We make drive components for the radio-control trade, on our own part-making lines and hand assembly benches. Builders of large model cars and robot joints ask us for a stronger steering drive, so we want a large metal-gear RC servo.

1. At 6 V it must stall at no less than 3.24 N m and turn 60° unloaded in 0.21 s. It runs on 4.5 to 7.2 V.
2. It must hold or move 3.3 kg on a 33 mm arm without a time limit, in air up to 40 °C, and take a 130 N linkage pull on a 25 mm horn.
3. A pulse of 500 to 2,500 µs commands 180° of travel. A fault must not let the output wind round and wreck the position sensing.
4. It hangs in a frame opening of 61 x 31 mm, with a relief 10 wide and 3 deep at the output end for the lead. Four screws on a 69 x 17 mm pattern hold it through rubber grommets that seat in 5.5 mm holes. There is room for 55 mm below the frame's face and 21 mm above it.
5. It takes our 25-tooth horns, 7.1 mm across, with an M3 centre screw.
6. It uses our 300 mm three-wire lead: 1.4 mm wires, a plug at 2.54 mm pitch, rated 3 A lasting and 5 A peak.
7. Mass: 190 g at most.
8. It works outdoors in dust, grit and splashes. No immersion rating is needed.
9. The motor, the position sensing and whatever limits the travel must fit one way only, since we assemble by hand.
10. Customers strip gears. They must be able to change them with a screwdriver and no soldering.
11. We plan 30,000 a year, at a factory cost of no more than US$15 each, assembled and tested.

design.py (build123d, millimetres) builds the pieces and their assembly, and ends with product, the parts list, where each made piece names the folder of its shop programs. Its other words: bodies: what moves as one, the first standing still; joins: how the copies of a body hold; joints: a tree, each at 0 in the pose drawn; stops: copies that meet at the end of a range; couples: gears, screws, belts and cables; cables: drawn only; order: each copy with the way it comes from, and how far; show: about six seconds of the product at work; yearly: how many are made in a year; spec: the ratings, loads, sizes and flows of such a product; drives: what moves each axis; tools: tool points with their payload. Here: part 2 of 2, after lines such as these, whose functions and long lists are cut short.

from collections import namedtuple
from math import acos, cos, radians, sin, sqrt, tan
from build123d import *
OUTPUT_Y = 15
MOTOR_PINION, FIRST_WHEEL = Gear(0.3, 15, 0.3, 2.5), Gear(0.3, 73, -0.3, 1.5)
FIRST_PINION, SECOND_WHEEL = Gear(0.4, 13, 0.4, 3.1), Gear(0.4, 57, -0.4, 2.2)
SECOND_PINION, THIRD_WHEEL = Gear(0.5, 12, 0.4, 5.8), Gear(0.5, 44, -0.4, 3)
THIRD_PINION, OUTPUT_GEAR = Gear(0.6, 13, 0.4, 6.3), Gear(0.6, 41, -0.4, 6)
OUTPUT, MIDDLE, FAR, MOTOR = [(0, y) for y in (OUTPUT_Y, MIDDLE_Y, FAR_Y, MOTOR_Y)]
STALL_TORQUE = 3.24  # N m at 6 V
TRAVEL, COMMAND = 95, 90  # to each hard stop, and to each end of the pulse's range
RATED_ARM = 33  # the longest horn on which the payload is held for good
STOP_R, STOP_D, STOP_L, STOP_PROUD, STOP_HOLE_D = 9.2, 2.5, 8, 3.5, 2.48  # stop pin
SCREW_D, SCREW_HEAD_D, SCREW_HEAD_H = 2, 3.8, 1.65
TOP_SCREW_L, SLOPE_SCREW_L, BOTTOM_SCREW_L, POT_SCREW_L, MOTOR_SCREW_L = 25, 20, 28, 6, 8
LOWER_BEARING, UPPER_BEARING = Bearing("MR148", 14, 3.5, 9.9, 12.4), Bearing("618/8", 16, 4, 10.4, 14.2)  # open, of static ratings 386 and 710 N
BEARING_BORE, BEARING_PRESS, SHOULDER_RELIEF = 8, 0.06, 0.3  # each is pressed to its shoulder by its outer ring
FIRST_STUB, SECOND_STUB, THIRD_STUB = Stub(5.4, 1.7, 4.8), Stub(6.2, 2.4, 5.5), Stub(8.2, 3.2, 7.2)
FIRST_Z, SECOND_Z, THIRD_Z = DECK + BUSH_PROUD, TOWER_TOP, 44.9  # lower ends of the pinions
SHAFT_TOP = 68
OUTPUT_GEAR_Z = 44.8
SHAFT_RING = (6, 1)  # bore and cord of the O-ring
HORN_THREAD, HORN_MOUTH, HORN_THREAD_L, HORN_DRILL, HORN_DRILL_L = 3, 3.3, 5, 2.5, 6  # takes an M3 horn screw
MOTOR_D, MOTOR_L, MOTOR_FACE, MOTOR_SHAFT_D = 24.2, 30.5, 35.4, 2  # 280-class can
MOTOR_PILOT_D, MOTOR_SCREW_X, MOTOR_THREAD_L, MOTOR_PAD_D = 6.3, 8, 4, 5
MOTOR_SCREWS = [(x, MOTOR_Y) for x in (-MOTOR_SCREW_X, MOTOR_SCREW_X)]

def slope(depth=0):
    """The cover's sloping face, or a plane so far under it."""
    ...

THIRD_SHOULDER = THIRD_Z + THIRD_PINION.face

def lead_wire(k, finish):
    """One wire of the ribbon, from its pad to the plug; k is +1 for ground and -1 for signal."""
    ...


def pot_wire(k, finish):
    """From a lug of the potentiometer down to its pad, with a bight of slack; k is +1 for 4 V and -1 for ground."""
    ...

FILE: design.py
UP, DOWN = [0, 0, 1], [0, 0, -1]
MOTOR_NAME = "DC motor 280 class, carbon brushes with varistor, 6 V 12500 rpm, stall 5 A 21 mNm, knurled 2 mm shaft"
POT_NAME = "servo potentiometer 5k linear, 220 deg, 13 mm, keyed, slit 4 mm D-shaft"
LOWER_NAME, UPPER_NAME = [f"ball bearing {b.name} {BEARING_BORE}x{b.d}x{b.width}" for b in (LOWER_BEARING, UPPER_BEARING)]


def made(name, material, finish, **more):
    return {name: {"folder": name.lower().replace(" ", "_"), "material": material, "finish": finish, **more}}


def copies(name, count):
    return [f"{name}-{k + 1}" for k in range(count)]


def put(names, way, travel):
    return {"put": names, "from": way, "travel": travel}


def hinge(name, place, z, **more):
    return {"name": name, "type": "hinge", "on": "case", "moves": name, "at": [*place, z], "axis": UP, **more}


def mesh(follows, drive, pinion, wheel, between):
    return {"follows": follows, "drive": drive, "ratio": -wheel.teeth / pinion.teeth, "between": between}


def compound(name):
    """A pinion is pressed into its wheel."""
    way = DOWN if name == "Third" else UP
    return {"group": f"{name.lower()} gear", "steps": [{"put": [f"{name} wheel-1"]}, put([f"{name} pinion-1"], way, 8)]}


product = {
    "name": "Giant metal-gear RC servo",
    "yearly": 30000,
    "pieces": {
        **made("Gear cover", "PA6-GF30", "black plastic"),
        **made("Middle case", "PA6-GF30", "black plastic"),
        **made("Bottom case", "PA6-GF30", "black plastic"),
        **made("Gasket", "silicone", "#b8281e rubber"),
        **made("Grommet", "rubber NBR", "black rubber"),
        **made("Type label", "PET", "#c4c4c8 plastic", flexible=True),
        **made("Tamper seal", "PET", "white plastic", flexible=True),
        **made("Output shaft", "brass C360", "brass"),
        **made("Output gear", "alloy steel 42CrMo4", "blackened steel"),
        **made("Third wheel", "alloy steel 42CrMo4", "blackened steel"),
        **made("Second wheel", "brass C360", "brass"),
        **made("First wheel", "brass C360", "brass"),
        **made("Third pinion", "case-hardening steel 16MnCr5", "steel"),
        **made("Second pinion", "case-hardening steel 16MnCr5", "steel"),
        **made("First pinion", "case-hardening steel 16MnCr5", "steel"),
        **made("Motor pinion", "brass C360", "brass"),
        **made("Middle pin", "bearing steel 100Cr6", "steel"),
        **made("Far pin", "bearing steel 100Cr6", "steel"),
        **made("Bush", "sintered bronze", "bronze"),
        **made("Control board", "FR4", "green plastic"),
        "Motor can": {"bought": MOTOR_NAME, "material": "steel", "finish": "zinc steel", "grams": 29,
                      "threads": [{"male": False, "d": SCREW_D, "pitch": 0.4, "from": [x, 0, 0], "to": [x, 0, -MOTOR_THREAD_L]} for x, _ in MOTOR_SCREWS]},
        "Motor rotor": {"bought": MOTOR_NAME, "material": "steel", "finish": "steel", "grams": 13},
        "Potentiometer": {"bought": POT_NAME, "finish": "dark green plastic", "grams": 2},
        "Potentiometer shaft": {"bought": POT_NAME, "finish": "black plastic", "grams": 0.3},
        "Bearing inner ring": {"bought": LOWER_NAME, "material": "steel", "finish": "steel", "grams": 0.65},
        "Bearing outer ring": {"bought": LOWER_NAME, "material": "steel", "finish": "steel", "grams": 1.2},
        "Upper bearing inner ring": {"bought": UPPER_NAME, "material": "steel", "finish": "steel", "grams": 1},
        "Upper bearing outer ring": {"bought": UPPER_NAME, "material": "steel", "finish": "steel", "grams": 2.1},
        "Stop pin": {"bought": f"hardened dowel pin ISO 8734, {STOP_D} m6 x {STOP_L}", "material": "bearing steel 100Cr6", "finish": "steel", "grams": 0.3},
        "Shaft O-ring": {"bought": "ORING {}x{}".format(*SHAFT_RING), "material": "rubber NBR"},
        "Cover screw": {"bought": f"TAPPING {SCREW_D}x{TOP_SCREW_L}", "finish": "blackened steel"},
        "Short cover screw": {"bought": f"TAPPING {SCREW_D}x{SLOPE_SCREW_L}", "finish": "blackened steel"},
        "Bottom screw": {"bought": f"TAPPING {SCREW_D}x{BOTTOM_SCREW_L}", "finish": "blackened steel"},
        "Potentiometer screw": {"bought": f"TAPPING {SCREW_D}x{POT_SCREW_L}"},
        "Motor screw": {"bought": f"ISO7045 M{SCREW_D}x{MOTOR_SCREW_L}"},  # with a thread-locking patch
        "Plug": {"bought": "3-pole servo plug, 2.54 mm pitch, 3 A lasting and 5 A peak, on a 300 mm lead of 22 AWG ribbon", "finish": "black plastic", "grams": 0.5},
    },
    "bodies": {
        "case": ["Middle case-1"],
        "output": ["Output shaft-1", "Output gear-1", "Stop pin-1", "Shaft O-ring-1", "Potentiometer shaft-1", "Bearing inner ring-1", "Upper bearing inner ring-1"],
        "third gear": ["Third pinion-1", "Third wheel-1"],
        "second gear": ["Second pinion-1", "Second wheel-1"],
        "first gear": ["First pinion-1", "First wheel-1"],
        "rotor": ["Motor rotor-1", "Motor pinion-1"],
    },
    "joins": [
        *[[f"{name} pinion-1", f"{name} wheel-1", "press"] for name in ("First", "Second", "Third")],
        ["Motor pinion-1", "Motor rotor-1", "press"],
        ["Output gear-1", "Output shaft-1", "press"],
        ["Stop pin-1", "Output gear-1", "press"],
        ["Bearing outer ring-1", "Middle case-1", "press"],
        ["Upper bearing outer ring-1", "Gear cover-1", "press"],
        ["Bush-1", "Middle case-1", "press"],
        ["Bush-2", "Gear cover-1", "press"],
        ["Bush-3", "Gear cover-1", "press"],
        ["Far pin-1", "Middle case-1", "press"],
        ["Control board-1", "Motor can-1", "solder"],
        ["Type label-1", "Gear cover-1", "glue"],
        ["Tamper seal-1", "Bottom case-1", "glue"],
        ["Tamper seal-1", "Middle case-1", "glue"],
    ],
    "joints": [
        hinge("output", OUTPUT, OUTPUT_GEAR_Z, range=[-TRAVEL, TRAVEL]),
        hinge("third gear", MIDDLE, THIRD_SHOULDER),
        hinge("second gear", FAR, SECOND_Z + SECOND_STUB.length),
        hinge("first gear", MIDDLE, FIRST_Z + FIRST_STUB.length),
        hinge("rotor", MOTOR, MOTOR_FACE),
    ],
    "stops": [{"joint": "output", "at": end, "between": ["Stop pin-1", "Gear cover-1"]} for end in (-TRAVEL, TRAVEL)],
    "couples": [
        mesh("third gear", "output", THIRD_PINION, OUTPUT_GEAR, ["Third pinion-1", "Output gear-1"]),
        mesh("second gear", "third gear", SECOND_PINION, THIRD_WHEEL, ["Second pinion-1", "Third wheel-1"]),
        mesh("first gear", "second gear", FIRST_PINION, SECOND_WHEEL, ["First pinion-1", "Second wheel-1"]),
        mesh("rotor", "first gear", MOTOR_PINION, FIRST_WHEEL, ["Motor pinion-1", "First wheel-1"]),
    ],
    # 247 : 1 at 80%, with 1 g of synthetic lithium grease (NLGI 2, with PTFE) on teeth and pins. The motor gives 4.4 mN m an ampere.
    # From 5.7 V up it stalls at the controller's limit of 4.3 A: 18 mN m, or 3.55 N m at the output; on 4.8 V at 3.6 A, or 2.97 N m.
    # Unloaded it runs 303 deg/s on 6 V and 240 on 4.8 V. A third of stall is held or moved for good; after 4 s a stall is cut back to 1.2 A.
    "drives": [{"joint": "output", "by": ["Motor can-1", "Motor rotor-1"], "rated": STALL_TORQUE / 3, "peak": STALL_TORQUE, "speed": 286, "brake": False}],
    # The payload hangs in the hole of the user's horn, where it asks the rated torque; on a 100 mm horn it would stall the servo.
    "tools": [{"on": "Output shaft-1", "at": [RATED_ARM, OUTPUT_Y, SHAFT_TOP], "payload_kg": 3.3}],
    # Rails: V+, 4.5 to 7.2 V and 4.3 A at most, from the receiver over the red and black wires to J1; 4 V, 10 mA, from U2.
    # Motor: H-bridge Q1, Q2, Q5 and Q6 (6.7 A) behind the gate driver U3, through its two terminals, which are soldered into the board.
    # The bridge drives or brakes it, and the shunt R7 tells the controller U1 its current. D5 keeps V+ under the gates' 12 V.
    # Potentiometer: 4 V, wiper and ground over three wires to J2; the wiper goes to U1, which runs the position loop.
    # Command: a pulse of 0.5 to 2.5 ms on the white wire to U1, pulled down by R10. No holding brake or stop button: the servo stops when pulse or supply is cut.
    "cables": [
        *[lead_wire(k, finish) for k, finish in ((1, "black plastic"), (0, "#c0281e plastic"), (-1, "white plastic"))],
        *[pot_wire(k, finish) for k, finish in ((1, "#c0281e plastic"), (0, "white plastic"), (-1, "black plastic"))],
    ],
    "order": [
        {"put": ["Middle case-1"]},
        put(["Bush-1"], UP, 15),
        {"group": "motor", "steps": [{"put": ["Motor can-1", "Motor rotor-1"]}, put(["Motor pinion-1"], UP, 5)]},
        put(["@motor"], DOWN, 40),
        put(copies("Motor screw", 2), UP, 20),
        put(["Potentiometer-1", "Potentiometer shaft-1"], DOWN, 40),
        put(copies("Potentiometer screw", 2), DOWN, 40),
        put(["Grommet-1"], DOWN, 30),
        put(["Plug-1"], UP, 20),  # its lead is drawn through the grommet and soldered to the board
        put(["Gasket-1"], DOWN, 30),
        put(["Control board-1"], DOWN, 10),  # programmed; it is held against the two legs while the motor is soldered
        put(["Bottom case-1"], DOWN, 25),
        put(copies("Bottom screw", 4), DOWN, 32),
        put(["Bearing outer ring-1", "Bearing inner ring-1"], UP, 15),
        put(["Middle pin-1", "Far pin-1"], UP, 15),
        compound("First"),
        put(["@first gear"], UP, 20),
        compound("Second"),
        put(["@second gear"], UP, 20),
        {"group": "output", "steps": [{"put": ["Output gear-1"]}, put(["Stop pin-1"], UP, 6), put(["Output shaft-1"], DOWN, 25)]},
        put(["@output"], UP, 25),
        compound("Third"),
        put(["@third gear"], UP, 25),
        put(["Shaft O-ring-1"], UP, 12),
        put(["Gasket-2"], UP, 30),
        {"group": "cover", "steps": [{"put": ["Gear cover-1"]}, put(["Bush-2", "Bush-3"], DOWN, 20),
                                     put(["Upper bearing outer ring-1", "Upper bearing inner ring-1"], DOWN, 20)]},
        put(["@cover"], UP, 30),
        put(copies("Cover screw", 4) + copies("Short cover screw", 2), UP, 36),
        put(["Type label-1"], list(slope().z_dir), 15),
        put(["Tamper seal-1"], [0, -1, 0], 10),
    ],
    "show": [{"move": {"output": angle}, "seconds": seconds} for angle, seconds in ((COMMAND, 1), (-COMMAND, 1.6), (45, 1.2), (-45, 1.2), (0, 1))],
    "spec": {
        "grams": 157, "volts": 6, "watts": 24, "mates": [["Output shaft-1", f"M{HORN_THREAD}"]],
        # Stall torque, and the pull of a linkage on a 25 mm horn
        "loads": [{"joint": "output", "newton_metres": STALL_TORQUE},
                  {"on": "Output shaft-1", "newtons": 130, "way": [1, 0, 0], "at": [*OUTPUT, SHAFT_TOP]}],
    },
}
